We build pneumatic clamps and sell them through dealers to makers of car-body welding fixtures. They ask for an enclosed power clamp, size 63, with a swinging arm.

1. Clamp with 420 Nm at the arm's shaft on 5 bar; the cell never supplies over 6 bar.
2. Once shut, hold 1,800 Nm against opening, with or without air. With the air off, a fitter can free it by hand.
3. The customer sets the opening from 5 to 135 degrees with hand tools, reads it outside, and leaves the sensing alone.
4. Carry 2 kg of tooling in any attitude, swing fully in 1.5 s each way, and open without a hard knock.
5. Clamps stand side by side: body at most 60 mm thick, 90 mm over the arm, 140 mm high, 390 mm long without the arm, 6 kg.
6. Mount on either flat side: two M10 threads and two 10 H7 holes on opposite diagonals of a 45 x 50 mm rectangle, starting 55 mm behind the shaft and 10 mm above it. Or on either edge, 80 mm above and 13 mm below the shaft: four M8 on 32 x 30 mm, two 8 H7 between them, centred 63.5 mm behind the shaft.
7. Shut, the arm stands square to the body. Its contact block sits 45 mm off the shaft axis, on 6 mm dowels at 105 and 135 mm, with M8 screws at 90 and 120 mm.
8. G1/4 ports. Report open and shut through one four-pin M12 plug at 24 V DC, in weld fields up to 100 mT. Sensors can be changed without opening the clamp.
9. Keep weld spatter out; no regreasing.
10. We need 5,000 a year at a works cost under €260.
11. We are a machining and assembly shop. Hole spacings cut in separate set-ups differ by up to ±0.05 mm, and our smallest end mill is 1 mm.

---

**From 1.5 kN of air to 64 kN of lock**

At the contact block, 120 mm out, 420 Nm is 3.5 kN and 1,800 Nm is 15 kN. A cylinder that fits this body gives about 1,550 N at 5 bar. On a plain lever it would need 420 / 1.55 = 271 mm, and the body may be only 140 mm high. The ratio therefore has to climb as the clamp shuts. A wedge would do that, but it slides under full load. I choose a toggle: the piston pushes a clevis along a straight path 33 mm above the shaft, and a 33 mm link turns a 28 mm crank.

When shut, the link stands square to the crank and carries 420 / 0.028 = 15 kN, or 64 kN at the holding limit. A 24 mm crank would raise this to 75 kN. The link's 18 x 15 mm bush would then see 278 MPa, where such PTFE-lined bushes take about 250 at rest. With 28 mm it sees 238, only 5% under that, so the bush's maker has to confirm the load.

The clevis pin presses upward with the same force. On a sliding shoe with a friction of 0.1, 15 kN would cost 1.5 kN, the whole piston. So two hardened 26 mm rollers run under a hardened track strip. I estimate 1,420 N to close on 420 Nm with a bearing friction of 0.05, which leaves little to spare at 5 bar.

The clevis passes dead centre by 0.5 mm and lands on a hardened plate. At 1,800 Nm the link pushes it against that plate with 64 x 0.5 / 33 = 1 kN, so the lock needs no air. To free it, a fitter strikes a pin in the nose. The pin travels 5 mm and drives the link back past centre.

**A 63 bore in a 60 mm body**

A round 63 mm bore with a 3.3 mm wall is 69.6 mm wide, which is too thick. The largest round bore that fits, 53.4 mm, gives 1,120 N at 5 bar, which is too weak. The bore is therefore oval, 41 x 84.5 mm, with 3,104 mm²: 1,552 N at 5 bar and 1,862 N at 6.

The price is flat walls that bulge, by an estimated 0.3 mm midway. The piston's lip seals follow that. At the ends, where an O-ring has less squeeze, a rim on the tube sits in a groove of each cap and holds the flats in. The tube is a 6063 extrusion, 3.3 mm thick and 2.4 mm under the flutes that clear the tie bolts. Both caps are die-cast A380, cored to a 4 mm floor over most of their pockets; at 5,000 a year and this cost aim, milling them from solid loses. Four M8 tie bolts run into the head. At 10 Nm each pulls about 6 kN, against 466 N of air load.

**Setting the angle without touching the sensors**

A movable stop behind the piston would set the opening, but the piston's end position would wander, and the sensor and cushion with it. I change the length of the rod train instead. The oval piston cannot turn, but the rod turns inside it. A nut on the rod runs on an M12 x 1 spindle in the clevis. From 135 to 5 degrees takes 65.5 mm, so 65.5 turns of a 5 mm key through a plugged hole in the rear cap. A spring ball clicks into a groove once a turn. The piston always ends on the same rubber bumpers.

At 135 degrees the piston moves 11.2 mm per radian, so 80 mm/s would land the arm at 7 rad/s with about 1.2 J. Over the last 9 mm the rod's tail shuts the exhaust in a one-way seal, and the air leaves through a 0.8 mm hole. I estimate 28 mm/s at the bumpers, about 0.15 J.

At 147 degrees the link would lie in line with the crank (sin 147° = 33/61) and the clamp could not close. The crank meets a milled face at 139 degrees first. The scale has a mark every 5 degrees, cut 1 mm wide because we have no smaller cutter.

**Two halves that must close**

The crank is wider than its bearings' bores, so the head splits along its mid-plane and the mechanism is laid in. The load runs from the track's roof down the side walls to the shaft, through walls of 7.6 mm beside the roof. I estimate 85 MPa there when clamping and 360 at the holding limit. Die-cast A380 yields near 160, so the shells are forged 7075-T6, milled inside. The forging asks for 2 degrees of draft and 1 mm of stock.

Two 6 mm dowels, 155 mm apart, locate the halves. With spacings that differ by ±0.05 mm, two round holes would sometimes not close. The near shell therefore has one round hole and one slot, 8 x 6.02 mm, that points at the first dowel.

**Shaft and arm**

The crank and shaft are one 42CrMo4 forging with 30 mm journals. Each end has a 22 mm square for one leg of the arm. At 900 Nm a leg, the square sees 900,000 / (0.208 x 22³) = 406 MPa in shear. At 48 HRC the steel yields near 750 in shear, but this sum leaves out bending and the notch at the square's root, with its 0.5 mm blend. Both have to be worked out for repeated load along with the arm's joint.

The arm straddles the body, so closed eyes could not pass over both shaft ends. Its legs have open notches, shut by caps with two M8 screws each. Milled from solid, the arm would start as a block of nearly 10 kg and end near 1.3 kg. The cost aim decides for an investment casting, finished only at the notches, the leg ends under the caps, the outer leg faces, the seat and the holes.

**Sensing**

One sensor looks down on the adjusting nut; the other sits on a sloping rail and looks sideways at a flag on the clevis. Both are rated for 100 mT. The shut signal proves the lock only if it comes past dead centre, in the clevis's last 0.5 mm. The flag's edge is placed to give it 0.25 mm before the stop; at 1.5 mm it would come 1 mm before dead centre. Their leads are soldered to a small board behind the M12 plug and potted in one moulded block. With one screw and the front air fitting out, the block lifts and the rail follows on its lead. A zigzag in that lead gives the slack.

**Assembly and service**

Bushes go into the shells from inside. Track, toggle, stop plate, release pin and sensors are laid into the far shell, and the flag is set with a 0.25 mm gauge while the head is open. Then come the near shell, front cap, piston, tube, rear cap and tie bolts. Two set screws under the crank take up its play with the crank at zero, and the arm goes on last. The piston's and tube's seals can be changed with the head shut. The rod seal sits behind a pressed bush, so it is changed together with the front cap.

**Against the brief**

The model doesn't yet have one change that I call for below: it still has the smaller arm joint and crank cheeks.

- 420 Nm at 5 bar: not shown yet. 1,550 N against an estimated 1,420 N leaves 9%, at dead centre only, and the friction is a guess; to be tested. If friction reaches 0.08 it needs 6 bar, and the oval bore must then become taller.
- 1,800 Nm: the lock holds without air, but I count this as missed for repeated use. The arm's caps and screws come to yield and its notch roots yield locally, and the crank's cheeks bear about 1,000 MPa, by estimate. It is a limit for a rare overload. Before release the arm's joint and the crank's cheeks must grow until they bear this repeatedly; their sizes have to be worked out and will cost width and mass, of which 6 mm on the body, 9 over the arm and 0.7 kg are left. The shells' walls, at 360 MPa, have to be checked for repeated load too.
- Release by hand: to be tested.
- 5 to 135 degrees, sensing untouched: met. Reading it outside: met only to about 5 degrees, because the arm's leg hides most of the mark right at the pointer.
- 2 kg in any attitude: met by calculation. Fully open the toggle gives about 15 Nm against some 3.5 Nm of weight.
- Swing: 78.5 mm at 80 mm/s is 1.0 s closing, and up to 1.2 s opening with the cushion. Met by calculation, provided that throttles in the fixture's air lines are set to this speed; the clamp has none. Soft landing: to be tested.
- Size: 54 mm thick, 81 over the arm, 126.5 high, 351.5 long with the release pin out. Met as drawn; both widths are to be checked again with the larger arm joint and cheeks.
- Mass: 5.3 kg by estimate. Met as drawn; to be worked out again with the same larger parts.
- Mounting patterns, contact block, ports and plug: met, the edges' dowel spacing by the set-up named below.
- Signals at 24 V: met for open, with a gap of 0.9 mm where the sensor is sure to switch at 1.6. The shut signal is set to come 0.25 mm before the stop, so 0.5 - 0.25 = 0.25 mm past dead centre. That leaves the sensor 0.25 mm either way; whether it repeats that closely has to be tested before shut counts as met. Weld-field immunity: met by the sensors' rating.
- Sensor change with the clamp shut: possible, but only as one unit with both sensors, block and rail. The flag can't be reset without opening the head, so the new unit must switch within the same 0.5 mm; to be tested before this counts as met. If it doesn't, the rail needs an adjustment from outside.
- Spatter: the head is closed except for gaps of 0.15 mm beside the rail, through which it breathes, and 0.075 mm round the release pin. Met for spatter, not for fine dust or water.
- No regreasing: lined bushes and a grease fill for life; to be tested.
- 5,000 a year: the castings, extrusion, forgings and mouldings suit it.
- €260: not costed, so still open; parts and hours have to be priced before release. Die-cast caps, the extruded tube, the cast arm and stock bushes for link, rollers and rod serve it.
- Shop limits: met by the slot and the 1 mm marks, and at the edges' 8 H7 holes by the work plan. Each pair spans both shells, so from separate set-ups its spacing could be 0.05 mm off. Each pair is therefore drilled and reamed in one set-up, with its two empty shells joined by their dowels and screws, and those shells stay together.

design.py (build123d, millimetres) builds the pieces and their assembly, and ends with product, the parts list, where each made piece names the folder of its shop programs. Its other words: bodies: what moves as one, the first standing still; joins: how the copies of a body hold; joints: a tree, each at 0 in the pose drawn; after: joints that move first; holds_by: the pair that keeps a setting, or hand, or load; stops: copies that meet at the end of a range; loops: pins that close a linkage; couples: gears, screws, belts and cables; followers: pushed along until they touch; cables: drawn only; order: each copy with the way it comes from, and how far; show: about six seconds of the product at work; stands: false if it is held, hung or bolted down; mounted: what a wall, door or bench holds; part_of: the larger machine; yearly: how many are made in a year; spec: the ratings, loads, sizes and flows of such a product; drives: what moves each axis; tools: tool points with their payload. Part 1 of 2:

FILE: design.py
"""Enclosed pneumatic toggle clamp, size 63, with a forked arm."""

from functools import cache
from math import atan2, cos, degrees, radians, sin, sqrt, tan

from build123d import *


# Places in the head are (along the cylinder, up) from the shaft's axis; depths are from the shells' parting face.
SHAFT_HEIGHT = 28
OPENING = 77.5
OPENING_MIN, OPENING_MAX = 5, 135
LEAD_IN = 0.5

# Toggle: 420 Nm puts 15 kN on the link, and 1800 Nm 64 kN. All that slides under this force runs in greased PTFE-lined bushes,
# at 56 MPa or less when clamping and 238 when holding. The clevis pin is fast in the link, so the clevis's ears pass only the piston's force, at 22 MPa.
# With a friction of 0.05, half a degree of wind-up and 90 N for the seals, the piston needs 1420 N to close on 420 Nm and 1150 N to open again.
# At 5 bar it has 1550 and 1390; 6 bar is enough for a friction of 0.08.
# Bushes, ears, track and adjuster are greased for life with 8 g of lithium EP grease, NLGI 2; the bore and the seals with pneumatic grease.
CRANK, LINK = 28, 33
AXIS_Z = 30  # cylinder
TRACK_Z = 33  # path of the clevis pin
OVER_CENTRE = 0.5
CRANK_PIN_D, CRANK_PIN_L = 18, 25.4
CLEVIS_PIN_D, CLEVIS_PIN_L = 15, 35
RUN = 0.03  # pins, journals and rod are f7: so much under the nominal size
PRESS, BUSH_PRESS, BUSH_BORE = 0.03, 0.06, 0.03  # interference of pins and of bushes; a wrapped bush's fitted bore over the nominal size
LINK_T, LINK_WAIST, EYE_R, EYE_EDGE = 9, 18, 11, 0.3  # at the clevis
BIG_END_T, BIG_END_R, BIG_END_BORE, LINK_STEP, LINK_BLEND = 15, 12.5, 20, 15.5, 2  # at the crank
FORK_GAP, CRANK_GAP = LINK_T + 0.2, BIG_END_T + 0.2
CLEVIS_W, EARS_W, EAR_R, CLEVIS_NOSE, CLEVIS_TAIL, CLEVIS_THROAT, CLEVIS_STOCK = 20, 15, 12, 13.5, 32, 14, 0.8
CLEVIS_THREAD = 21.5  # the tap runs on between the ears
ROLLER_D, ROLLER_BORE, ROLLER_W, ROLLER_EDGE, ROLLER_Y = 26, 17, 10, 0.5, EARS_W / 2 + 0.1

# Shells
SHELL_T, PAD_T, BOSS_D = 24, 27, 46
HEAD_REAR, NOSE = -136, 51
FORGE_STOCK, FORGE_DRAFT, EDGE_R, BOSS_BLEND = 1, 2, 1.5, 2
SHELL_OUTLINE = [(-138, -18.5, 3), (-42, -18.5, 10), (-23, -25.5, 20), (NOSE, -25.5, 18), (NOSE, 66.5, 16), (0, 66.5, 22), (-32, 85.5, 5),
                 (-40, 85.5, 3), (-45, 82, 3), (-86, 82, 3), (-105, 101, 3), (-110, 101, 3), (-110, 83.5, 2), (-138, 83.5, 3)]
PAD_OUTLINE = [(-109.5, -17.5, 4), (-39, -17.5, 4), (-39, 81, 4), (-109.5, 81, 4)]
CHEEK_OUTLINE = [(13.5, 45, 2), (30, 37, 10), (48, 37, 2), (48, 63.5, 13), (13.5, 63.5, 2)]
CHEEK_H = 1.5
RECESS_AT, RECESS_SIZE, RECESS_DEPTH = (-122.5, 34.5), (24, 68), 2
SEAT_FRONT, SEAT_L, SEAT_TOP, SEAT_BOTTOM, RELIEF_D = -36.5, 55, 80, -13, 5  # narrow seats of the European size 63 pattern
SEAT_DOWEL_X, SEAT_PITCH, SEAT_HOLE_Y = -63.5, 32, 15  # 4 x M8 and 2 x 8 H7; each pair of dowel holes is drilled and reamed with its two shells joined
PAD_THREADS, PAD_DOWELS = [(-55, 60), (-100, 10)], [(-55, 10), (-100, 60)]  # 45 x 50: 2 x M10 and 2 x 10 H7
KEY_FRONT, KEY_W, KEY_DEPTH = -71.5, 12, 4
LUG_REAR, SENSOR_SEAT, SLOT_HALF = -108, 81.5, 8
TICK_FROM, TICK_L, TICK_LONG, TICK_STEP, TICK_DEPTH = 30.5, 10.5, 13, 5, 0.3
TICK_W = 1  # the smallest end mill
SHELL_SCREWS, SHELL_SCREW_HOLE = [(-114, -10.5, 16.5), (26, 59, 19)], (6.6, 11)  # places, with the depth of the seat
CHIN_SCREW, CHIN_SCREW_HOLE = (-21, -15.5, 18), (5.3, 9)  # M5, behind the arm
SHELL_DOWELS, DOWEL_DEPTH = [(-100, -10.5), (40, 56.5)], 8
DOWEL_SLOT = (8, 6.02)  # the front dowel locates the near shell; the rear one only clocks it, in this slot, whose width is held to +-0.02
BEARING_D, BEARING_W, FLANGE_D, FLANGE_T, FLANGE_SEAT_D = 34, 10, 38, 2, 41  # wrapped bush 30 x 34 x 10, ISO 3547, with a flange that clears the rollers
SHAFT_SEAL_D, SHAFT_SEAL_W = 37, 4  # sealing ring G 30 x 37 x 4
FLANGE_Y = PAD_T - SHAFT_SEAL_W - BEARING_W  # its lined face, which locates the crank
CHAMBER = [(-105, -3, 5), (-6, -3, 5), (-6, 62, 4), (-105, 62, 4)]
WELL = [(-116, 19, 5), (-26, 19, 5), (-8, -12, 8), (36, -6, 8), (36, 43, 6), (-116, 43, 5)]  # forged start of the crank room
OPENING_STOP = 139  # the crank's flank meets its room here: past the bumpers' travel, and before the link comes in line with it
CHAMBER_DEPTH, ROOM_DEPTH, CHANNEL_DEPTH, ROOF_DEPTH, STRIP_DEPTH = 7, 13.7, 17.8, 17.9, 20
CHANNEL_BLEND, ROOF_BLEND = 1, 3  # the roof's blend leads the toggle's force into a wall of 7.6: 85 MPa when clamping, 360 when holding
# The track strip is one fork-shaped plate for both rollers; the edges of its prongs lie in grooves of both shells
STRIP_FROM, STRIP_TO, STRIP_T, STRIP_PLAY, STRIP_BEVEL, STRIP_HELD_TO, STRIP_GAP, STRIP_BRIDGE = -65, 41, 5.2, 0.04, 2.6, 0, 21, -5
GROOVE_W, GROOVE_RUN_OUT, ROOF_TO = STRIP_T + STRIP_PLAY, 2.3, STRIP_TO + 1.1
STRIP_Z = TRACK_Z + (ROLLER_D + GROOVE_W) / 2
CHANNEL_TOP, CHANNEL_BOTTOM = STRIP_Z + GROOVE_W / 2, TRACK_Z - ROLLER_D / 2 - 0.1
CHANNEL = [(-66, CHANNEL_BOTTOM, 6), (42, CHANNEL_BOTTOM, 13), (42, 38, 4), (39.4, 42, 2), (39.4, STRIP_Z, 3), (-66, STRIP_Z, 3)]
# The crank closes onto two hardened set screws, which are set to take up all play with the arm at zero
STOP_SCREW_AT, STOP_SCREW_D, STOP_SCREW_L, STOP_SCREW_REACH = (26, 9.5), 8, 8, -12
STOP_X = CRANK + OVER_CENTRE + CLEVIS_NOSE
STOP_T, STOP_W, STOP_H, STOP_WINDOW = 3, 15.6, 22, 18
RELEASE_BUTTON = (10, 2.5)
RELEASE_D, RELEASE_STEM, RELEASE_HEAD, RELEASE_TRAVEL = 6, 5.85, (8.2, 2), 5  # knocks the link 4 back from dead centre; friction holds it for 1.8

# Cylinder: places on a cap are (across, up) from the cylinder's axis
TUBE_W, TUBE_L, TUBE_FLUTE = 47.6, 107, 8.4  # an even wall of 3.3, with a shallow flute under each tie bolt
BORE_W, BORE_FLAT = 41, 43.5  # 31.0 cm2, as a round bore of 63; the flats bulge 0.3 midway at 6 bar, which the piston's lips follow
RIM_W, RIM_L, RIM_PLAY, RIM_GROOVE = 44, 1.3, 0.06, 1.5  # a rim on each end sits in a groove of the cap, which keeps the flats on the O-ring
TUBE_LEAD_IN, TUBE_LEAD_ANGLE = 0.7, 30  # the mouth is wider than the free seals
FRONT_CAP_L, REAR_CAP_L, BOLT_SEAT = 25, 23, 17
TUBE_FRONT = HEAD_REAR - FRONT_CAP_L
TUBE_REAR = TUBE_FRONT - TUBE_L
CAP_TOP, CAP_EDGE = 49, 0.4
CAP_OUTLINE = [(-24, -47.8, 4), (24, -47.8, 4), (24, 47.5, 4), (13, CAP_TOP, 10), (-13, CAP_TOP, 10), (-24, 47.5, 4)]
CAST_STOCK, CAST_DRAFT, CORE_DRAFT, CAP_FLOOR = 0.5, 1, 2.2, 4
TIE_AT = [(a * 18, b * 42) for a in (-1, 1) for b in (-1, 1)]
TIE_L, TIE_THREAD, TIE_SHANK, TIE_HEAD, TIE_KEY, TIE_HOLE, BOLT_CORNER = 159, 49, 7.2, (12, 8), (6, 4.5), 8.4, (11, 34)  # tightened to 10 Nm; the bolts end in the shells
SPIGOT_L, SPIGOT_W, SPIGOT_INSIDE = 4, 40.7, 33
TUBE_SEAL_CORD, TUBE_SEAL_ROOT, TUBE_SEAL_GROOVE, TUBE_SEAL_AT = 1.5, 38.7, 2, 1.8
PORT_D, PORT_PITCH, PORT_DRILL, PORT_THREAD, PORT_DEPTH, PORT_SPOT = 13.157, 1.337, 11.8, 11, 16, 22  # G1/4
PORT_FACE = CAP_TOP - 0.6
FRONT_PORT, REAR_PORT = (4, 10), (0, 9.5)  # across, and from the tube's end
DUCT_SIZE, DUCT_UP = (10.5, 5.5, 16), 32.5  # in the front cap
# Cushion: the rear port opens into a bore on the axis. Over the last 9 of the opening stroke the rod's tail shuts this bore in a one-way seal,
# and the air leaves by the bleed hole alone: the piston slows from 80 to 28 mm/s, and the arm with 2 kg lands with 0.15 J
CUSHION_BORE, CUSHION_DEPTH, CUSHION_SEAL_D, CUSHION_SEAL_L, CUSHION_BOSS, REAR_DUCT_D, BLEED_D, BLEED_UP = 15, 12, 20, 4, 2, 4.2, 0.8, 34
PILOT_D, PILOT_L, PILOT_PLAY = 32, 6, 0.08  # centres the front cap in the head
BUSH_D, BUSH_L, ROD_SEAL_D, ROD_SEAL_L, GLAND_D = 26, 20, 25, 4.3, 20.6
GLAND_RELIEF = (29, 3.5)
GLAND_TOP = FRONT_CAP_L + PILOT_L
FRONT_POCKETS = [  # outline and floor
    ([(-21.4, -1.3, 1.3), (-21.4, -35.2, 2), (-11.2, -35.2, 6.5), (-11.2, -45, 2), (11.2, -45, 2), (11.2, -35.2, 6.5), (21.4, -35.2, 2), (21.4, -1.3, 1.3),
      (17, -1.3, 1.3), (17, -20.2, 15.5), (-17, -20.2, 15.5), (-17, -1.3, 1.3)], CAP_FLOOR),
    ([(-21.4, 1.3, 1.3), (-17, 1.3, 1.3), (-17, 20.2, 15.5), (17, 20.2, 15.5), (17, 1.3, 1.3), (21.4, 1.3, 1.3), (21.4, 35.2, 2), (12.6, 36, 2), (9.5, 27.5, 2),
      (-5, 27.5, 2), (-5, 46, 2), (-11.2, 46, 2), (-11.2, 35.2, 6.5), (-21.4, 35.2, 2)], CAP_FLOOR),
    ([(-9, 25, 2), (17, 25, 2), (17, 34.5, 1), (11.2, 36.5, 4), (11.2, 45.8, 2), (-9, 45.8, 2)], 18.8)]
REAR_POCKETS = [  # outline and floor
    ([(11.5, 1.5, 1.5), (21, 1.5, 2), (21, 32, 2), (12, 32, 2), (12, 45.5, 1.3), (8.3, 45.5, 1.3), (8.3, 27.5, 1.5), (3.3, 27.5, 1.5), (3.3, 11.2, 1.5), (9.5, 8.5, 6)], CAP_FLOOR),
    ([(1.5, 11.5, 1.3), (9, 11.5, 1.3), (9, 27, 1.3), (1.5, 27, 1.3)], 13.6),
    ([(11.5, -1.5, 1.5), (9.8, -9.8, 8), (1.5, -11.5, 1.5), (1.5, -45, 2), (9.2, -45, 2), (9.2, -32.2, 9), (21, -32.2, 2), (21, -1.5, 2)], CAP_FLOOR),
    ([(-10, 25, 2), (10, 25, 2), (10, 45.3, 2), (-10, 45.3, 2)], 18)]
ACCESS_D, ACCESS_SEAT, ACCESS_BORE, ACCESS_RING = 10, 19, 17, 1  # DIN 908 plug M10 x 1 over the adjuster
BUMPER_SIZE, BUMPER_R, BUMPER_T, BUMPER_UP = (30, 16), 6, 6, 22  # 90 Shore A, in pockets: they give 0.5 at most of the 2 that they stand above the spigot
PISTON_W, PISTON_T, JOURNAL_D = 40.2, 17, 14
SEAL_AT, SEAL_GROOVE, SEAL_ROOT, SEAL_W, SEAL_H = (3.2, PISTON_T - 3.2), 3.4, 34, 3, 4  # two lip seals, back to back
BAND_AT, BAND_GROOVE, BAND_ROOT, BAND_W, BAND_T = PISTON_T / 2, 4.2, 37.7, 4, 1.5
PISTON_GROOVES = [(BAND_AT, BAND_GROOVE, BAND_ROOT), *[(z, SEAL_GROOVE, SEAL_ROOT) for z in SEAL_AT]]
ROD_D, ROD_THREAD, ROD_STUB, ROD_BORE, ROD_BORE_L, ROD_TAIL, KEY_AF, KEY_L = 20, 16, 17.5, 12.5, 70, 15, 5, 6
CHROME, TAIL_LEAD_IN = 0.01, (0.8, 2)
ROD_GROUND = ROD_D - RUN - 2 * CHROME
ROD_RING_ROOT, CLIP_ROOT, CLIP_GROOVE = 11.6, 12, 1.4
NUT_D, NUT_END_D, NUT_L, NUT_LAND_TO, NUT_DETENT_AT = 30, 25, 36, 24, 20
NUT_MOUTH, NUT_THREAD, NUT_SOCKET = (16.5, 1.5), 19.5, 23
SPINDLE_D, SPINDLE_L, SPINDLE_STUD, SPINDLE_AF, DETENT_GROOVE = 12, 85, 17, 14, (3, 0.7)
SPINDLE_COLLAR, SPINDLE_RELIEF = (17, 9), (10.6, 2.5)  # the nut meets the collar at the widest opening
ADJUST_PITCH, BALL_D, BALL_STROKE, PLUNGER_L = 1, 2.5, 0.8, 9
BALL_Z = AXIS_Z + SPINDLE_D / 2 - DETENT_GROOVE[1] + BALL_D / 2

# Shaft and arm
JOURNAL, SQUARE, SQUARE_CORNERS, SQUARE_FROM, SHAFT_HALF = 30, 22, 29.4, 27.4, 40
SQUARE_BLEND, NOTCH = 0.5, SQUARE + 0.04
NOTCH_R = 1  # at the roots of the arm's notches; the squares' turned corners clear it
HUB_R, CRANK_R, CHEEK_HALF = 19, 16, FLANGE_Y - 0.1  # the cheeks bear 240 MPa when clamping and 1000 when holding, at 48 HRC
THROAT_AT, THROAT_ANGLE = 13, 20  # floor of the crank's fork
CENTRE_HOLE = (4, 3)
ARM_IN, ARM_SKIN, ARM_FACED_TO, ARM_EDGE_R = 28, 0.5, 38, 1.8
ARM_L, ARM_OFFSET, TONGUE_H, TONGUE_W, BRIDGE_FROM, BRIDGE_TO, TONGUE_SEAT_W = 146, 45, 28, 20, 79, 94, 38
ARM_PINCH = 0.3  # the caps bear on the squares, not on the legs
TONGUE_DOWELS, TONGUE_SCREWS = (105, 135), (90, 120)  # 6 H7 and 9, each pair 30 apart
ARM_SCREW_PITCH, ARM_THREAD, ARM_CAP_L, ARM_CAP_T, ARM_CAP_HOLE, WASHER_T = 36, 18, 50, 10, 8.4, 0.8
LEG_Y, LEG_T = (ARM_IN + SHAFT_HALF) / 2, SHAFT_HALF - ARM_IN

# Sensing: one potted unit with soldered leads. With its screw and the front port's fitting out, the block lifts off and the rail
# follows on its lead, and the head stays shut. The head breathes through the gaps beside the rail.
BLOCK_SIZE, BLOCK_WALL, FOOT_L, FOOT_T, FOOT_CORNER, FOOT_BLEND = (15.4, 46, 17.5), 1.5, 11.5, 3, 4, 2.5
BLOCK_X = LUG_REAR - 0.1 - BLOCK_SIZE[0] / 2
BLOCK_SCREW = (-128.5, 14)  # its hole runs into that of a tie bolt, and its tip stops 0.8 short of the bolt
PLUG_AT, PLUG_D, PLUG_L, PLUG_PINS = (-15, 9.5), 12, 12, 5  # M12 x 1, A-coded, four pins
PLUG_FLANGE = (12.5, 1.5)  # square, in a corner of the housing: it clocks the plug and takes the cable's pull and the nut's torque
WINDOW_Y, WINDOW_SIZE = 14.5, (4.4, 11, 6)
BOARD_SIZE, BOARD_X, BOARD_Z = (42, 13.8, 1), -1.3, BLOCK_SIZE[2] / 2
LEAD_D, LEADS_Y, LEAD_PADS_UP, LEAD_PITCH, LEAD_HOLE_X = 2, (1.5, -5), -1, 2, 5  # the open and the closed sensor's
RAIL_AT, RAIL_SLOPE, RAIL_L, RAIL_H = (-135.8, 79.3), 14, 130, 9.5  # it is drawn out rearward over the front cap
RAIL_HOLLOW = [(10.5, -2), (29, -2), (29, 1.5), (102, 1.5), (102, -2), (140, -2), (140, 12), (114, 12), (114, 8.1), (34, 8.1), (34, 12), (10.5, 12)]
RAIL_W, RAIL_WEB, RAIL_PLAY = 15.7, 2.5, 0.15
SENSOR_GAP = 0.9  # both sensors are sure to switch at 1.6, and switch as the target's edge reaches their axis
CLOSED_SIZE, CLOSED_AT, CLOSED_SPOT = (20, 8, 8), (116, 4), 6  # on the rail
CLOSED_X = RAIL_AT[0] + (CLOSED_AT[0] + CLOSED_SPOT) * cos(radians(RAIL_SLOPE)) + CLOSED_AT[1] * sin(radians(RAIL_SLOPE))
CLOSED_Y = (CLOSED_SIZE[2] - RAIL_W) / 2
OPEN_SIZE, OPEN_X, OPEN_EARLY = (6.5, 22), -117.5, 1.5  # it switches so far before the piston meets the bumpers
OPEN_Z = AXIS_Z + NUT_D / 2 + SENSOR_GAP
STEM_D, STEM_TIP, STEM_Z, STEM_SEAT_L = 10.4, 9.9, 55, 5  # the housing's stem holds the open sensor, and its tip keeps the block from tilting
CLOSED_EARLY = OVER_CENTRE / 2  # the closed sensor switches so far before the clevis meets the stop plate, and as far past dead centre
# The flag's edge then reaches the sensor's axis. Its milled seat gives the gap; its slots set the switching point
FLAG_EDGE, FLAG_Y, FLAG_LEDGE = round(CLOSED_X + CLOSED_EARLY - CRANK - OVER_CENTRE, 1), RAIL_W / 2 + SENSOR_GAP, 4
FLAG_T, FLAG_TAB, FLAG_TOP, FLAG_SLOT, FLAG_SCREWS = 1, 10, 24, (5.4, 3.4), [(-27.5, 8), (-19.5, 8)]
FLAG_OUTLINE = [(-36, FLAG_LEDGE, 2), (-15, FLAG_LEDGE, 0.5), (-15, EAR_R, 0.5), (-38, EAR_R, 2), (FLAG_EDGE, 14, 1), (FLAG_EDGE, FLAG_TOP, 0.5),
                (FLAG_EDGE - FLAG_TAB, FLAG_TOP, 2), (FLAG_EDGE - FLAG_TAB, EAR_R, 1), (-39, 7, 2)]
FLAG_ROOM = [(-108, 40, 3), (-10, 40, 3), (-10, 58, 3), (-108, 58, 3)]
PLATE_SIZE, PLATE_HOLE, RIVETS = (18, 60, 0.5), 2.9, [(-128.5, 57), (-116.5, 12)]


def crank_pin(opening):
    return CRANK * cos(radians(opening)), CRANK * sin(radians(opening))


def clevis_x(opening):
    x, z = crank_pin(opening)
    return x - sqrt(LINK**2 - (TRACK_Z - z) ** 2)


def opening_stop(z):
    """The place at that height on the face that stops the crank."""
    return (z * cos(radians(OPENING_STOP)) - CRANK_R) / sin(radians(OPENING_STOP)), z


CRANK_ROOM = [(-129, 16.5, 3), opening_stop(16.5), opening_stop(1), (-6, -21, 20), (45, -15.5, 17), (45, 12, 44), (39.5, 22.5), (39.5, 46, 3), (-129, 46, 3)]
PIN_X = clevis_x(OPENING)
TO_OPEN, TO_CLOSED = clevis_x(OPENING_MAX) - PIN_X, CRANK + OVER_CENTRE - PIN_X
ADJUSTMENT = clevis_x(OPENING_MIN) - clevis_x(OPENING_MAX)
PISTON_X = TUBE_REAR + BUMPER_T - TO_OPEN
NUT_X = PIN_X - CLEVIS_TAIL - SPINDLE_COLLAR[1] - NUT_L
ROD_L = NUT_X + ROD_STUB - PISTON_X  # from the piston's rear face
NUT_LAND = (round(OPEN_X - OPEN_EARLY - NUT_X - TO_OPEN, 1), NUT_LAND_TO)


def outline(corners, plane=Plane.XY):
    """A polygon, counter-clockwise; a third number rounds that corner."""
    with BuildSketch(plane) as sketch:
        Polygon(*[tuple(corner[:2]) for corner in corners], align=None)
        for x, y, *radius in corners:
            if radius:
                fillet(sketch.vertices().sort_by_distance((x, y, 0))[0], radius[0])
    return sketch.sketch


def span(x0, x1, y0, y1, *radius):
    return [(x0, y0, *radius), (x1, y0, *radius), (x1, y1, *radius), (x0, y1, *radius)]


def level(z):
    return Plane.XY.offset(z)


def oval(width, z=0, inside=0):
    """The cylinder's section at that width, or a ring of it."""
    with BuildSketch(level(z)) as sketch:
        SlotCenterToCenter(BORE_FLAT, width, rotation=90)
        if inside:
            SlotCenterToCenter(BORE_FLAT, inside, rotation=90, mode=Mode.SUBTRACT)
    return sketch.sketch


def turned(profile):
    """A profile of (radius, z) revolved about Z."""
    with BuildPart() as part:
        revolve(outline(profile, Plane.XZ), Axis.Z)
    return part.part


@cache
def blind(d, depth, drill, drill_depth, mouth=LEAD_IN):
    """A tapped or reamed hole down from z = 0, with its chamfer, pilot and drill point."""
    lip = [(d / 2, -mouth), (d / 2 + mouth, 0)] if mouth else [(d / 2, 0)]
    pilot = [(drill / 2, -drill_depth), (drill / 2, -depth)] if drill < d else []
    return turned([(0, -drill_depth - 0.182 * drill), *pilot, (d / 2, -depth), *lip, (0, 0)])


def sleeve(outer, inner, length, edge):
    with BuildPart() as part:
        with BuildSketch():
            Circle(outer / 2)
            if inner:
                Circle(inner / 2, mode=Mode.SUBTRACT)
        extrude(amount=length)
        if edge:
            chamfer(part.edges().filter_by(GeomType.CIRCLE), edge)
    return part.part


def hexagon(across_flats, z):
    with BuildSketch(level(z)) as sketch:
        RegularPolygon(across_flats / 2, 6, major_radius=False)
    return sketch.sketch


# Blind holes: size, its depth, drill, its depth
PAD_M10, PAD_H7 = (10, 12, 8.5, 14.5), (10, 10, 9.8, 11)
SEAT_M8, SEAT_H7 = (8, 11, 6.8, 13), (8, 10, 7.8, 11)
SHELL_M6, SHELL_H7 = (6, 15.5, 5, 18), (6, DOWEL_DEPTH + 0.5, 5.8, 10)
CHIN_M5, BLOCK_M5, RIVET_HOLE = (5, 13.5, 4.2, 15.5), (5, 6.5, 4.2, 8), (2.5, 5.5, 2.5, 5.5, 0)
ARM_M8, FLAG_M3 = (8, ARM_THREAD, 6.8, 22), (3, 5, 2.5, 6.5, 0)
TIE_M8, PORT = (8, 12, 6.8, 14), (PORT_D, PORT_THREAD, PORT_DRILL, PORT_DEPTH)


def forged_room(corners, depth):
    with BuildPart() as part:
        extrude(outline(corners, level(-FORGE_STOCK)), depth + FORGE_STOCK, taper=5)
        fillet(part.faces().sort_by(Axis.Z)[-1].edges(), 2)
    return part.part


def side_pad():
    """With the blend at its root, which runs out over the shell's rounded edges."""
    with BuildPart() as part:
        extrude(offset(outline(PAD_OUTLINE), BOSS_BLEND, mode=Mode.PRIVATE).moved(Pos(0, 0, SHELL_T)), -EDGE_R)
        extrude(outline(PAD_OUTLINE, level(SHELL_T)), PAD_T + FORGE_STOCK - SHELL_T, taper=20)
        fillet(part.faces().filter_by(Plane.XY).sort_by(Axis.Z)[1].inner_wires()[0].edges(), BOSS_BLEND)
        extrude(outline(SHELL_OUTLINE, level(-FORGE_STOCK)), 2 * PAD_T, taper=FORGE_DRAFT, mode=Mode.INTERSECT)
    return part.part


@cache
def shell_forging():
    """The near shell before machining: parting face at z = 0, outside toward +z."""
    with BuildPart() as part:
        extrude(outline(SHELL_OUTLINE, level(-FORGE_STOCK)), SHELL_T + FORGE_STOCK, taper=FORGE_DRAFT)
        fillet(part.faces().sort_by(Axis.Z)[-1].edges(), EDGE_R)
        add(side_pad())
        extrude(outline(CHEEK_OUTLINE, level(SHELL_T)), CHEEK_H, taper=40)
        with BuildSketch(level(SHELL_T)):
            Circle(BOSS_D / 2)
        extrude(amount=PAD_T + FORGE_STOCK - SHELL_T, taper=30)
        fillet(part.edges().filter_by(GeomType.CIRCLE).filter_by(lambda edge: abs(edge.radius - BOSS_D / 2) < 0.01), BOSS_BLEND)
        with BuildSketch(level(SHELL_T)), Locations(RECESS_AT):
            RectangleRounded(*RECESS_SIZE, 3.5)
        extrude(amount=-RECESS_DEPTH, taper=35, mode=Mode.SUBTRACT)
        add(forged_room(CHAMBER, CHAMBER_DEPTH), mode=Mode.SUBTRACT)
        add(forged_room(WELL, ROOM_DEPTH - FORGE_STOCK), mode=Mode.SUBTRACT)
    return part.part


@cache
def shell_pockets():
    """What is milled from the parting face: a sketch and a depth each."""
    rear, nut = HEAD_REAR + PILOT_L, NUT_D / 2 + 1
    stem, tip, barrel = STEM_D / 2 + RAIL_PLAY, STEM_TIP / 2 + 0.1, OPEN_SIZE[0] / 2 + 0.4
    with BuildSketch() as strip, Locations(((STRIP_FROM + STRIP_HELD_TO) / 2, STRIP_Z)):
        SlotOverall(STRIP_HELD_TO - STRIP_FROM + 2 * GROOVE_RUN_OUT, GROOVE_W)
    with BuildSketch() as rail, Locations(Location(RAIL_AT, -RAIL_SLOPE)):
        add(outline(span(-10, RAIL_L + RAIL_PLAY, -RAIL_PLAY, RAIL_H + RAIL_PLAY, 3)))
    return {
        "crank room": (outline(CRANK_ROOM), ROOM_DEPTH),
        "strip groove": (strip.sketch, STRIP_DEPTH),
        "room beside the nut": (outline(span(rear, STRIP_FROM + 8, AXIS_Z - 10, AXIS_Z + 10, 3)), nut),
        "room under the nut": (outline(span(rear, -25, AXIS_Z - nut, AXIS_Z, 3)), CHAMBER_DEPTH + 2 * FORGE_STOCK),
        "flag room": (outline(FLAG_ROOM), STRIP_GAP / 2),
        "rail seat": (rail.sketch, SLOT_HALF),
        "stem passage": (outline(span(OPEN_X - stem, OPEN_X + stem, STEM_Z + STEM_SEAT_L, SENSOR_SEAT, 1.4)), stem),
        "stem seat": (outline(span(OPEN_X - tip, OPEN_X + tip, STEM_Z - 1.5, STEM_Z + STEM_SEAT_L + 2, 1.4)), tip),
        "sensor passage": (outline(span(OPEN_X - barrel, OPEN_X + barrel, OPEN_Z - 2, STEM_Z + 1, 1.4)), barrel),
        "stop slot": (outline(span(STOP_X - 0.2, STOP_X + STOP_T, TRACK_Z - STOP_H / 2 - 1.4, TRACK_Z + STOP_H / 2 + 1.4, 1.4)), STOP_W / 2 + 0.15),
        "stop window": (outline(span(STOP_X - 7, STOP_X + 2, TRACK_Z - STOP_WINDOW / 2, TRACK_Z + STOP_WINDOW / 2, 1.4)), EARS_W / 2 + 0.6),
    }


def roof_outline():
    """Where the track strip bears."""
    rear = STRIP_FROM - GROOVE_RUN_OUT - 0.5
    with BuildSketch() as sketch, Locations(((rear + ROOF_TO) / 2, CHANNEL_TOP - ROOF_BLEND - 0.1)):
        SlotOverall(ROOF_TO - rear, 2 * (ROOF_BLEND + 0.1))
    return sketch.sketch


def blended_pocket(sketch, depth, blend):
    with BuildPart() as part:
        extrude(sketch, depth)
        fillet(part.faces().sort_by(Axis.Z)[-1].edges(), blend)
    return part.part


@cache
def shell():
    """What both shells have in common."""
    seat_rear = SEAT_FRONT - SEAT_L
    with BuildPart() as part:
        add(shell_forging())
        split(bisect_by=Plane.XY)
        split(bisect_by=level(PAD_T), keep=Keep.BOTTOM)
        split(bisect_by=Plane.YZ.offset(HEAD_REAR))
        # Mounting seats, sensor seat, notch in the lip, key slot
        for seat in (span(seat_rear, SEAT_FRONT, SEAT_TOP, 110), span(seat_rear, SEAT_FRONT, -30, SEAT_BOTTOM), span(HEAD_REAR, LUG_REAR, SENSOR_SEAT, 110)):
            extrude(outline(seat), PAD_T, mode=Mode.SUBTRACT)
        with BuildSketch(), Locations((SEAT_FRONT - RELIEF_D / 2, SEAT_BOTTOM)):
            Circle(RELIEF_D / 2)
        extrude(amount=PAD_T, mode=Mode.SUBTRACT)
        extrude(outline(span(SEAT_FRONT, 0, SEAT_TOP, 110)), SLOT_HALF, mode=Mode.SUBTRACT)
        extrude(outline(span(KEY_FRONT - KEY_W, KEY_FRONT, -30, 110), level(PAD_T)), -KEY_DEPTH, mode=Mode.SUBTRACT)
        # Rooms of the mechanism
        for sketch, depth in shell_pockets().values():
            extrude(sketch, depth, dir=(0, 0, 1), mode=Mode.SUBTRACT)
        add(blended_pocket(outline(CHANNEL), CHANNEL_DEPTH, CHANNEL_BLEND), mode=Mode.SUBTRACT)
        add(blended_pocket(roof_outline(), ROOF_DEPTH, ROOF_BLEND), mode=Mode.SUBTRACT)
        with BuildSketch(Plane.XZ.offset(-STOP_SCREW_REACH)), Locations(STOP_SCREW_AT):
            Circle(STOP_SCREW_D / 2)
        extrude(amount=SHAFT_HEIGHT, mode=Mode.SUBTRACT)
        with BuildSketch(Plane.YZ.offset(STOP_X + STOP_T)), Locations((TRACK_Z, 0)):
            Circle(RELEASE_D / 2)
        extrude(amount=NOSE - STOP_X, mode=Mode.SUBTRACT)
        # Seats of the shaft's bush and seal
        seal, step, bush, floor = SHAFT_SEAL_D / 2, PAD_T - SHAFT_SEAL_W, BEARING_D / 2, FLANGE_Y + FLANGE_T
        add(turned([(0, 0), (FLANGE_SEAT_D / 2, 0), (FLANGE_SEAT_D / 2, floor), (bush + LEAD_IN, floor), (bush, floor + LEAD_IN), (bush, step),
                    (seal, step), (seal, PAD_T - LEAD_IN), (seal + LEAD_IN, PAD_T), (0, PAD_T)]), mode=Mode.SUBTRACT)
        # Pilot bore and threads for the cylinder
        with BuildSketch(Plane.YZ.offset(HEAD_REAR)), Locations((AXIS_Z, 0)):
            Circle(PILOT_D / 2)
        extrude(amount=PILOT_L + 3, mode=Mode.SUBTRACT)
        with Locations(*[Plane((HEAD_REAR, AXIS_Z + up, out), z_dir=(-1, 0, 0)) for out, up in TIE_AT if out > 0]):
            add(blind(*TIE_M8), mode=Mode.SUBTRACT)
        # Mounting holes
        with Locations(*[(x, y, PAD_T) for x, y in PAD_THREADS]):
            add(blind(*PAD_M10), mode=Mode.SUBTRACT)
        with Locations(*[(x, y, PAD_T) for x, y in PAD_DOWELS]):
            add(blind(*PAD_H7, 1), mode=Mode.SUBTRACT)
        for y, out in ((SEAT_TOP, 1), (SEAT_BOTTOM, -1)):
            with Locations(Plane((SEAT_DOWEL_X, y, SEAT_HOLE_Y), (1, 0, 0), (0, out, 0))):
                add(blind(*SEAT_H7), mode=Mode.SUBTRACT)
                with GridLocations(SEAT_PITCH, 0, 2, 1):
                    add(blind(*SEAT_M8), mode=Mode.SUBTRACT)
        with Locations(*[Plane((x, y, 0), z_dir=(0, 0, -1)) for x, y in SHELL_DOWELS]):
            add(blind(*SHELL_H7), mode=Mode.SUBTRACT)
        # Scale of the opening angle
        with BuildSketch(level(SHELL_T)):
            for angle in range(0, OPENING_MAX + 1, TICK_STEP):
                length = TICK_L if angle % 45 else TICK_LONG
                with PolarLocations(TICK_FROM + length / 2, 1, angle):
                    SlotOverall(length, TICK_W)
        extrude(amount=-TICK_DEPTH, mode=Mode.SUBTRACT)
    return part.part


def dowel_slot():
    """It points at the front dowel, so the dowels' distance may differ between the shells."""
    rear, front = SHELL_DOWELS
    with BuildSketch() as sketch, Locations(rear):
        SlotOverall(*DOWEL_SLOT, rotation=degrees(atan2(front[1] - rear[1], front[0] - rear[0])))
    return sketch.sketch


def make_near_shell():
    with BuildPart() as part:
        add(shell())
        # The rear dowel's hole is milled out to a slot, with a lead-in
        extrude(dowel_slot(), SHELL_H7[1], mode=Mode.SUBTRACT)
        extrude(offset(dowel_slot(), LEAD_IN, mode=Mode.PRIVATE), LEAD_IN, taper=45, mode=Mode.SUBTRACT)
        for places, (hole, head) in ((SHELL_SCREWS, SHELL_SCREW_HOLE), ([CHIN_SCREW], CHIN_SCREW_HOLE)):
            for x, y, seat in places:
                with Locations((x, y, PAD_T)):
                    CounterBoreHole(hole / 2, head / 2, PAD_T - seat)
        with Locations(*[(x, y, SHELL_T - RECESS_DEPTH) for x, y in RIVETS]):
            add(blind(*RIVET_HOLE), mode=Mode.SUBTRACT)
    return part.part


def make_far_shell():
    with BuildPart() as part:
        add(shell())
        mirror(about=Plane.XY, mode=Mode.REPLACE)
        with Locations(*[(x, y) for x, y, _ in SHELL_SCREWS]):
            add(blind(*SHELL_M6), mode=Mode.SUBTRACT)
        with Locations(CHIN_SCREW[:2]):
            add(blind(*CHIN_M5), mode=Mode.SUBTRACT)
        with Locations(Plane((BLOCK_SCREW[0], SENSOR_SEAT, -BLOCK_SCREW[1]), z_dir=(0, 1, 0))):
            add(blind(*BLOCK_M5), mode=Mode.SUBTRACT)
    return part.part


def cap_blank(length, floor=0):
    """A cap as cast: the tube ends at z = 0, the spigot points to -z, and the floor inside it may be raised."""
    with BuildPart() as part:
        extrude(outline(CAP_OUTLINE, level(-CAST_STOCK)), length + CAST_STOCK, taper=CAST_DRAFT)
        extrude(oval(SPIGOT_W + 3 * CAST_STOCK, -CAST_STOCK), CAST_STOCK - SPIGOT_L, taper=3)
        extrude(oval(SPIGOT_INSIDE, -SPIGOT_L), SPIGOT_L - floor, taper=5, mode=Mode.SUBTRACT)
    return part.part


def port_plane(port):
    return Plane((port[0], PORT_FACE, port[1]), z_dir=(0, 1, 0))


def machined_cap(casting, port):
    """Tube seat with its broken edge and the groove for the rim, spigot with its O-ring groove, and port."""
    with BuildPart() as part:
        add(casting)
        extrude(oval(3 * BORE_W, inside=SPIGOT_W), -SPIGOT_L, mode=Mode.SUBTRACT)
        chamfer(part.faces().sort_by(Axis.Z)[0].outer_wire().edges(), LEAD_IN)
        chamfer(part.faces().filter_by(Plane.XY).filter_by_position(Axis.Z, -0.1, 0.1).sort_by(lambda face: face.bounding_box().size.Y)[-1].outer_wire().edges(), CAP_EDGE)
        extrude(oval(RIM_W + RIM_PLAY, inside=SPIGOT_W), RIM_GROOVE, mode=Mode.SUBTRACT)
        extrude(oval(BORE_W + 2, -TUBE_SEAL_AT, TUBE_SEAL_ROOT), TUBE_SEAL_GROOVE / 2, both=True, mode=Mode.SUBTRACT)
        with Locations(port_plane(port)):
            add(blind(*PORT), mode=Mode.SUBTRACT)
        with BuildSketch(port_plane(port)):
            Circle(PORT_SPOT / 2)
        extrude(amount=2, mode=Mode.SUBTRACT)
    return part.part


@cache
def front_cap_casting():
    face = FRONT_CAP_L + CAST_STOCK
    with BuildPart() as part:
        add(cap_blank(face))
        with BuildSketch(), Locations((FRONT_PORT[0] / 2, DUCT_UP)):
            RectangleRounded(*DUCT_SIZE[:2], 2)
        extrude(amount=DUCT_SIZE[2], taper=3, mode=Mode.SUBTRACT)
        with BuildSketch(level(face)):
            Circle(PILOT_D / 2 + 0.7)
        extrude(amount=GLAND_TOP - face, taper=1.5)
        for pocket, floor in FRONT_POCKETS:
            extrude(outline(pocket, level(face)), floor - face, taper=CORE_DRAFT, mode=Mode.SUBTRACT)
        with BuildSketch():
            Circle(GLAND_RELIEF[0] / 2)
        extrude(amount=GLAND_RELIEF[1], taper=4, mode=Mode.SUBTRACT)
    return part.part


def make_front_cap():
    bush_floor = GLAND_TOP - BUSH_L
    with BuildPart() as part:
        add(machined_cap(front_cap_casting(), FRONT_PORT))
        # Face and pilot, then the gland
        pilot = (PILOT_D - PILOT_PLAY) / 2
        add(turned([(pilot, FRONT_CAP_L), (60, FRONT_CAP_L), (60, GLAND_TOP), (pilot - LEAD_IN, GLAND_TOP), (pilot, GLAND_TOP - LEAD_IN)]), mode=Mode.SUBTRACT)
        add(turned([(0, -1), (GLAND_D / 2, -1), (GLAND_D / 2, bush_floor - ROD_SEAL_L), (ROD_SEAL_D / 2, bush_floor - ROD_SEAL_L), (ROD_SEAL_D / 2, bush_floor),
                    (BUSH_D / 2, bush_floor), (BUSH_D / 2, GLAND_TOP - LEAD_IN), (BUSH_D / 2 + LEAD_IN, GLAND_TOP), (0, GLAND_TOP)]), mode=Mode.SUBTRACT)
        with Locations(*TIE_AT):
            Hole(TIE_HOLE / 2)
    return part.part


@cache
def rear_cap_casting():
    across, up = BOLT_CORNER
    with BuildPart() as cores:
        for pocket, floor in REAR_POCKETS:
            extrude(outline(pocket, level(REAR_CAP_L)), floor - REAR_CAP_L, taper=CORE_DRAFT)
        for corner in (span(across, 40, up, 60, 3), span(across, 40, -60, -up, 7.5)):
            extrude(outline(corner, level(REAR_CAP_L)), BOLT_SEAT - REAR_CAP_L, taper=4)
        mirror(about=Plane.YZ)
    with BuildPart() as part:
        add(cap_blank(REAR_CAP_L, CUSHION_BOSS))
        add(cores.part, mode=Mode.SUBTRACT)
        with BuildSketch(level(-CUSHION_BOSS)), GridLocations(0, 2 * BUMPER_UP, 1, 2):
            RectangleRounded(BUMPER_SIZE[0] + 1, BUMPER_SIZE[1] + 1, BUMPER_R + 0.5)
        extrude(amount=CUSHION_BOSS, taper=8, mode=Mode.SUBTRACT)
    return part.part


def make_rear_cap():
    with BuildPart() as part:
        add(machined_cap(rear_cap_casting(), REAR_PORT))
        with Locations(*TIE_AT):
            Hole(TIE_HOLE / 2)
        with Locations((0, 0, REAR_CAP_L)):
            CounterBoreHole(ACCESS_D / 2, ACCESS_BORE / 2, REAR_CAP_L - ACCESS_SEAT)
        # Cushion: seat of the seal, bore, duct to the port, bleed hole
        seat, floor = CUSHION_SEAL_D / 2, CUSHION_SEAL_L - CUSHION_BOSS
        add(turned([(0, -CUSHION_BOSS), (seat + LEAD_IN, -CUSHION_BOSS), (seat, LEAD_IN - CUSHION_BOSS), (seat, floor), (CUSHION_BORE / 2, floor),
                    (CUSHION_BORE / 2, CUSHION_DEPTH), (0, CUSHION_DEPTH)]), mode=Mode.SUBTRACT)
        with BuildSketch(port_plane(REAR_PORT)):
            Circle(REAR_DUCT_D / 2)
        extrude(amount=-PORT_FACE, mode=Mode.SUBTRACT)
        with BuildSketch(level(-CUSHION_BOSS)), Locations((0, BLEED_UP)):
            Circle(BLEED_D / 2)
        extrude(amount=CUSHION_BOSS + REAR_PORT[1], mode=Mode.SUBTRACT)
    return part.part


def tube_section():
    with BuildSketch() as sketch:
        add(oval(TUBE_W, inside=BORE_W))
        with Locations(*TIE_AT):
            Circle(TUBE_FLUTE / 2, mode=Mode.SUBTRACT)
    return sketch.sketch


def make_tube():
    """z = 0 is the shoulder that bears on the rear cap."""
    with BuildPart() as part:
        extrude(tube_section(), TUBE_L / 2)
        extrude(oval(RIM_W, inside=BORE_W), -RIM_L)
        extrude(oval(BORE_W + 2 * TUBE_LEAD_IN, -RIM_L), 2 * RIM_L, taper=TUBE_LEAD_ANGLE, mode=Mode.SUBTRACT)
        mirror(about=level(TUBE_L / 2))
    return part.part


def make_tie_bolt():
    """The shank has the size from which the thread is rolled."""
    (head, high), thread = TIE_HEAD, TIE_THREAD - TIE_L
    with BuildPart() as part:
        add(turned([(0, -TIE_L), (4, -TIE_L), (4, thread), (TIE_SHANK / 2, thread), (TIE_SHANK / 2, 0), (head / 2, 0), (head / 2, high - 0.8), (head / 2 - 0.8, high), (0, high)]))
        extrude(hexagon(TIE_KEY[0], high), -TIE_KEY[1], mode=Mode.SUBTRACT)
    return part.part


def make_piston():
    with BuildPart() as part:
        extrude(oval(PISTON_W), PISTON_T)
        Hole(JOURNAL_D / 2)
        chamfer(part.faces().filter_by(Plane.XY).edges(), LEAD_IN)
        for z, width, root in PISTON_GROOVES:
            extrude(oval(BORE_W, z, root), width / 2, both=True, mode=Mode.SUBTRACT)
    return part.part


def make_piston_seal():
    """A U-cup, open toward +z and drawn free: the tube bends its outer lip in by 0.5, and the air presses it on."""
    section = [(0, 0), (3.1, 0), (3.1, 1), (SEAL_H, 2.7), (SEAL_H, SEAL_W), (3.3, SEAL_W), (2.2, 1.3), (1.2, 1.3), (0.5, SEAL_W), (-0.2, SEAL_W), (0, 1)]
    with BuildPart() as part:
        sweep(outline([(SEAL_ROOT / 2 + out, z - SEAL_W / 2) for out, z in section], Plane.XZ), oval(SEAL_ROOT).wire())
    return part.part


def make_guide_band():
    with BuildPart() as part:
        extrude(oval(BAND_ROOT + 2 * BAND_T, inside=BAND_ROOT), BAND_W / 2, both=True)
        Box(1.5, BORE_FLAT + BORE_W, BAND_W, align=(Align.CENTER, Align.MIN, Align.CENTER), mode=Mode.SUBTRACT)
    return part.part


def make_bumper():
    with BuildPart() as part:
        with BuildSketch():
            RectangleRounded(*BUMPER_SIZE, BUMPER_R)
        extrude(amount=BUMPER_T)
    return part.part


def make_tube_seal():
    with BuildPart() as part:
        middle = TUBE_SEAL_ROOT + TUBE_SEAL_CORD
        with BuildSketch(Plane.XZ), Locations((middle / 2, 0)):
            Circle(TUBE_SEAL_CORD / 2)
        sweep(path=oval(middle).wire())
    return part.part


def make_piston_rod():
    """z = 0 is the piston's rear face. The rod turns in the piston to set the opening; its tail is the cushion's spigot."""
    journal, r, stub = JOURNAL_D / 2 - 0.025, ROD_GROUND / 2, ROD_THREAD / 2
    rear, front = PISTON_T + 0.1, ROD_L - ROD_STUB
    with BuildPart() as part:
        add(turned([(0, -ROD_TAIL), (journal - TAIL_LEAD_IN[0], -ROD_TAIL), (journal, TAIL_LEAD_IN[1] - ROD_TAIL), (journal, rear), (r - 0.7, rear), (r, rear + 2),
                    (r, front - 0.5), (r - 0.5, front), (stub, front), (stub, ROD_L - 0.7), (stub - 0.7, ROD_L), (0, ROD_L)]))
        add(turned(span(CLIP_ROOT / 2, ROD_D, -CLIP_GROOVE, 0)), mode=Mode.SUBTRACT)
        add(turned(span(ROD_RING_ROOT / 2, ROD_D, PISTON_T / 2 - 1, PISTON_T / 2 + 1)), mode=Mode.SUBTRACT)
        with Locations((0, 0, ROD_L)):
            add(blind(ROD_BORE, ROD_BORE_L, ROD_BORE, ROD_BORE_L, 0), mode=Mode.SUBTRACT)
        with Locations(Plane((0, 0, -ROD_TAIL), z_dir=(0, 0, -1))):
            add(blind(KEY_AF, KEY_L + 2, KEY_AF, KEY_L + 2, 0), mode=Mode.SUBTRACT)
        extrude(hexagon(KEY_AF + 0.05, -ROD_TAIL), KEY_L, mode=Mode.SUBTRACT)
    return part.part


def make_adjusting_nut():
    """M16 x 1 onto the rod, M12 x 1 on the spindle; its land trips the open sensor."""
    land, end, socket, (mouth, relief) = NUT_D / 2, NUT_END_D / 2, ROD_THREAD / 2, NUT_MOUTH
    with BuildPart() as part:
        add(turned([(mouth / 2, 0), (end - 0.5, 0), (end, 0.5), (end, NUT_LAND[0]), (land, NUT_LAND[0]), (land, NUT_LAND[1]), (end, NUT_LAND[1]),
                    (end, NUT_L - 0.5), (end - 0.5, NUT_L), (SPINDLE_D / 2, NUT_L), (SPINDLE_D / 2, NUT_SOCKET),
                    (socket - 0.5, NUT_SOCKET), (socket - 0.5, NUT_THREAD), (socket, NUT_THREAD), (socket, relief), (mouth / 2, relief)]))
        with BuildSketch(Plane.XZ), Locations((0, NUT_DETENT_AT)):
            Circle(4 / 2)
        extrude(amount=-NUT_D, mode=Mode.SUBTRACT)
    return part.part


def make_spindle():
    """z = 0 is the shoulder against the clevis; the groove takes the detent's ball."""
    r, (collar, width), (groove, deep) = SPINDLE_D / 2, SPINDLE_COLLAR, DETENT_GROOVE
    end = -width - SPINDLE_L
    with BuildPart() as part:
        add(turned([(0, end), (r - 0.8, end), (r, end + 0.8), (r, -width), (collar / 2, -width), (collar / 2, 0), (r - 1.3, 0), (r - 1.3, 4), (r, 4),
                    (r, SPINDLE_STUD - 1.2), (r - 1.2, SPINDLE_STUD), (0, SPINDLE_STUD)]))
        add(turned(span(SPINDLE_RELIEF[0] / 2, collar, -width - SPINDLE_RELIEF[1], -width)), mode=Mode.SUBTRACT)
        with GridLocations(SPINDLE_AF + 4, 0, 2, 1):
            Box(4, collar, 2 * width, mode=Mode.SUBTRACT)
        with Locations((0, r - deep + groove / 2, -width - 8)):
            Cylinder(groove / 2, SPINDLE_L, align=(Align.CENTER, Align.CENTER, Align.MAX), mode=Mode.SUBTRACT)
            Sphere(groove / 2, mode=Mode.SUBTRACT)
    return part.part

def clevis_casting():
    """With stock on nose, tail and both sides of the ears."""
    centre = CLEVIS_NOSE + CLEVIS_STOCK - EAR_R
    with BuildPart() as part:
        with BuildSketch(), Locations((centre, 0)):
            Circle(EAR_R)
            Rectangle(centre + CLEVIS_TAIL + CLEVIS_STOCK, 2 * EAR_R, align=(Align.MAX, Align.CENTER))
        extrude(amount=CLEVIS_W / 2, both=True)
        extrude(outline(span(CLEVIS_STOCK - CLEVIS_THROAT, 20, -20, 20)), FORK_GAP / 2 - CLEVIS_STOCK, both=True, mode=Mode.SUBTRACT)
    return part.part


def make_clevis():
    """The pin lies along Z, the spindle toward -x."""
    with BuildPart() as part:
        add(clevis_casting())
        extrude(outline(span(-CLEVIS_TAIL, CLEVIS_NOSE, -20, 20)), CLEVIS_W, both=True, mode=Mode.INTERSECT)
        with Locations(*[(0, 0, side * (EARS_W + FORK_GAP) / 2) for side in (-1, 0, 1)]):
            Box(2 * CLEVIS_THROAT, 3 * EAR_R, FORK_GAP, mode=Mode.SUBTRACT)
        Hole(CLEVIS_PIN_D / 2)
        with BuildSketch(Plane.YZ.offset(-CLEVIS_TAIL)), Locations((AXIS_Z - TRACK_Z, 0)):
            Circle(SPINDLE_D / 2)
        extrude(amount=CLEVIS_THREAD, mode=Mode.SUBTRACT)
        extrude(outline(span(-CLEVIS_TAIL, 0, FLAG_LEDGE, 20), level(FLAG_Y)), CLEVIS_W, mode=Mode.SUBTRACT)
        with Locations(*[(x, y, FLAG_Y) for x, y in FLAG_SCREWS]):
            add(blind(*FLAG_M3), mode=Mode.SUBTRACT)
    return part.part


def link_outline():
    with BuildSketch() as sketch:
        Circle(BIG_END_R)
        with Locations((LINK, 0)):
            Circle(EYE_R)
        Rectangle(LINK, LINK_WAIST, align=(Align.MIN, Align.CENTER))
        fillet(sketch.vertices().filter_by_position(Axis.X, 1, LINK - 1), 10)
    return sketch.sketch


def make_link():
    """The big end is bushed for the crank pin; the clevis pin is pressed into the small end."""
    with BuildPart() as part:
        extrude(link_outline(), BIG_END_T / 2)
        extrude(outline(span(LINK_STEP, 2 * LINK, LINK_T / 2, BIG_END_T, LINK_BLEND), Plane.XZ), 2 * EYE_R, both=True, mode=Mode.SUBTRACT)
        mirror(about=Plane.XY)
        Hole(BIG_END_BORE / 2)
        with Locations((LINK, 0)):
            Hole((CLEVIS_PIN_D - RUN - PRESS) / 2)
        chamfer([edge for side in part.faces().filter_by(Plane.XY) for eye in side.inner_wires() for edge in eye.edges()], EYE_EDGE)
    return part.part


def make_crank_pin():
    return sleeve(CRANK_PIN_D - RUN, 0, CRANK_PIN_L, LEAD_IN)


def make_clevis_pin():
    return sleeve(CLEVIS_PIN_D - RUN, 0, CLEVIS_PIN_L, LEAD_IN)


def make_roller():
    return sleeve(ROLLER_D, ROLLER_BORE, ROLLER_W, ROLLER_EDGE)


def strip_outline(bevelled=False):
    """Seen from above, x from the shaft's axis; flag and rail pass between the prongs. Or its bevelled edges, drawn on past the piece."""
    wide, narrow, gap = STRIP_DEPTH - 0.15, CHANNEL_DEPTH - 0.2, STRIP_GAP / 2
    prong = [(STRIP_BRIDGE, -gap, 3), (STRIP_FROM, -gap, 1), (STRIP_FROM, -wide, 1), (STRIP_HELD_TO, -wide, 1)]
    beyond = [(STRIP_FROM - STRIP_T, -wide - STRIP_T), (STRIP_HELD_TO, -wide - STRIP_T)]
    half = [*(beyond if bevelled else prong), (STRIP_HELD_TO, -narrow, 1), (STRIP_TO, -narrow, 5)]
    return outline(half + [(x, -y, *r) for x, y, *r in half[::-1]])


def make_track_strip():
    """The rollers run on its underside; the bevels on top clear the roof's blend."""
    with BuildPart() as part:
        extrude(strip_outline(bevelled=True), STRIP_T / 2, both=True)
        chamfer(part.faces().sort_by(Axis.Z)[-1].edges(), STRIP_BEVEL)
        extrude(strip_outline(), STRIP_T, both=True, mode=Mode.INTERSECT)
    return part.part


def stop_corners():
    """A fork that slips over the release pin's stem."""
    side, end, slot = STOP_W / 2, STOP_H / 2, RELEASE_D / 2 + 0.15
    return [(-side, -end, 1.5), (-slot, -end, 1.5), (-slot, slot, 3), (slot, slot, 3), (slot, -end, 1.5), (side, -end, 1.5), (side, end, 1.5), (-side, end, 1.5)]


def make_stop_plate():
    with BuildPart() as part:
        extrude(outline(stop_corners()), STOP_T)
    return part.part


def make_release_pin():
    """z = 0 is where its head meets the stop plate; the button lands on the nose."""
    (head, low), (button, high) = RELEASE_HEAD, RELEASE_BUTTON
    r, stem = RELEASE_STEM / 2, NOSE + RELEASE_TRAVEL - STOP_X
    return turned([(0, -low), (head / 2 - 0.5, -low), (head / 2, 0.5 - low), (head / 2, 0), (r, 0), (r, stem), (button / 2, stem),
                   (button / 2, stem + high - 0.8), (button / 2 - 0.8, stem + high), (0, stem + high)])


def crank_outline():
    with BuildSketch() as sketch:
        Circle(HUB_R)
        with Locations((CRANK / 2, 0)):
            SlotCenterToCenter(CRANK, 2 * CRANK_R)
        fillet(sketch.vertices().filter_by_position(Axis.X, 1, HUB_R), 10)
    return sketch.sketch


def make_shaft():
    """Axis along Z; the crank and the pointer lines point to +x."""
    journal, corner = (JOURNAL - RUN) / 2, SQUARE_CORNERS / 2
    with BuildPart() as part:
        extrude(crank_outline(), CHEEK_HALF)
        add(turned([(0, 0), (journal, 0), (journal, SQUARE_FROM - 0.8), (corner, SQUARE_FROM),
                    (corner, SHAFT_HALF - 0.7), (corner - 0.7, SHAFT_HALF), (0, SHAFT_HALF)]))
        with BuildSketch(level(SQUARE_FROM)):
            Circle(JOURNAL)
            Rectangle(SQUARE, SQUARE, mode=Mode.SUBTRACT)
        extrude(amount=SHAFT_HALF, mode=Mode.SUBTRACT)  # the cutter's blend at the shoulder isn't drawn
        with Locations((0, 0, SHAFT_HALF)):
            add(blind(*CENTRE_HOLE, *CENTRE_HOLE), mode=Mode.SUBTRACT)
        extrude(outline(span(0, SQUARE, -TICK_W / 2, TICK_W / 2), level(SHAFT_HALF)), -TICK_DEPTH, mode=Mode.SUBTRACT)
        extrude(outline(span(THROAT_AT, 2 * CRANK, -CRANK, CRANK), Plane.XY.rotated((0, 0, THROAT_ANGLE))), CRANK_GAP / 2, mode=Mode.SUBTRACT)
        with Locations((CRANK, 0)):
            Hole((CRANK_PIN_D - RUN - PRESS) / 2)
        mirror(about=Plane.XY)
    return part.part


@cache
def arm_casting():
    """The shaft lies along Y, the tongue points to +x."""
    heel, top, under = -SQUARE / 2 - ARM_SKIN, ARM_OFFSET + TONGUE_H, ARM_OFFSET - ARM_SKIN
    wide, tongue = SHAFT_HALF + ARM_SKIN, TONGUE_W / 2
    side = [(heel, -25), (31, -25, 17), (33.5, under + 2, 19), (BRIDGE_FROM - 6, under), (ARM_L, under), (ARM_L, top), (15, top, 27), (-6.5, 28.5, 2), (heel, 27.5)]
    plan = [(BRIDGE_FROM, -ARM_IN, 4), (-20, -ARM_IN), (-20, -wide), (BRIDGE_TO, -wide, 6), (BRIDGE_TO, -tongue, 8), (ARM_L + 5, -tongue)]
    with BuildPart() as part:
        extrude(outline(side, Plane.XZ), wide + 5, both=True)
        extrude(outline(plan + [(x, -y, *r) for x, y, *r in plan[::-1]]), top + 5, both=True, mode=Mode.INTERSECT)
        backs = [face for face in part.faces() if face.normal_at().Z > 0.2]
        rims = [edge for face in backs for edge in face.edges()]
        fillet([edge for edge in rims if sum(edge.is_same(other) for other in rims) == 1 and heel + 0.1 < edge.center().X < ARM_L - 0.1], ARM_EDGE_R)
    return part.part


def make_arm():
    end = ARM_PINCH - SQUARE / 2
    with BuildPart() as part:
        add(arm_casting())
        split(bisect_by=Plane.YZ.offset(end))
        extrude(outline(span(-SQUARE, SQUARE / 2, -NOTCH / 2, NOTCH / 2, NOTCH_R), Plane.XZ), 2 * SHAFT_HALF, both=True, mode=Mode.SUBTRACT)
        for side in (-1, 1):
            extrude(outline(span(-20, 60, -30, ARM_FACED_TO), Plane.XZ.offset(side * SHAFT_HALF)), side * 2, mode=Mode.SUBTRACT)
        with Locations(Plane((end, 0, 0), (0, 1, 0), (-1, 0, 0))), GridLocations(2 * LEG_Y, ARM_SCREW_PITCH, 2, 2):
            add(blind(*ARM_M8), mode=Mode.SUBTRACT)
        # Seat and holes for the contact block
        extrude(outline(span(BRIDGE_FROM - 5, ARM_L, -TONGUE_SEAT_W / 2, TONGUE_SEAT_W / 2), level(ARM_OFFSET)), -2, mode=Mode.SUBTRACT)
        for d, places in ((6, TONGUE_DOWELS), (9, TONGUE_SCREWS)):
            with Locations(*[(x, 0, ARM_OFFSET) for x in places]):
                Hole(d / 2)
    return part.part


def make_arm_cap():
    with BuildPart() as part:
        with BuildSketch():
            RectangleRounded(ARM_CAP_L, LEG_T, 0.5)
        extrude(amount=ARM_CAP_T)
        with GridLocations(ARM_SCREW_PITCH, 0, 2, 1):
            Hole(ARM_CAP_HOLE / 2)
    return part.part


def make_flag():
    """Lies on the near side of the clevis; the origin is the pin's axis."""
    with BuildPart() as part:
        with BuildSketch():
            add(outline(FLAG_OUTLINE))
            with Locations(*FLAG_SCREWS):
                SlotOverall(*FLAG_SLOT, mode=Mode.SUBTRACT)
        extrude(amount=FLAG_T)
    return part.part


def rail_hollow():
    with BuildPart() as part:
        extrude(outline(RAIL_HOLLOW), RAIL_WEB - RAIL_W, taper=0.5)
    return part.part


def make_sensor_rail():
    """Open side at z = 0, web toward -z. Its tail is a wedge that closes the slot; the housing's foot bears on it and keeps the rail home."""
    (length, high, thick), (along_rail, up) = CLOSED_SIZE, CLOSED_AT
    tail = (SENSOR_SEAT - RAIL_AT[1]) / cos(radians(RAIL_SLOPE))
    side = [(0, 0), (RAIL_L, 0, 3), (RAIL_L, RAIL_H, 3), ((RAIL_H - tail) / tan(radians(RAIL_SLOPE)), RAIL_H), (0, tail)]
    pad = RAIL_W / 2 - RAIL_WEB - CLOSED_Y - thick / 2
    with BuildPart() as part:
        extrude(outline(side), -RAIL_W, taper=0.5)
        add(rail_hollow(), mode=Mode.SUBTRACT)
        # Three ribs carry the closed sensor, and a fourth places it
        for x, rise in ((-7, pad), (0, pad), (7, pad), (-length / 2 - 0.75, pad + 1.5)):
            with BuildSketch(level(RAIL_WEB - RAIL_W)), Locations((along_rail + x, up)):
                Rectangle(1.5, high - 3)
            extrude(amount=rise, taper=0.5)
    return part.part


def window_shape(play):
    """Top face at z = 0."""
    with BuildPart() as part:
        with BuildSketch():
            Rectangle(WINDOW_SIZE[0] + 2 * play, WINDOW_SIZE[1] + 2 * play)
        extrude(amount=-WINDOW_SIZE[2], taper=1)
    return part.part


WINDOW_AT = ((WINDOW_SIZE[0] - BLOCK_SIZE[0]) / 2, WINDOW_Y, BLOCK_SIZE[2])


def make_window():
    return window_shape(0)
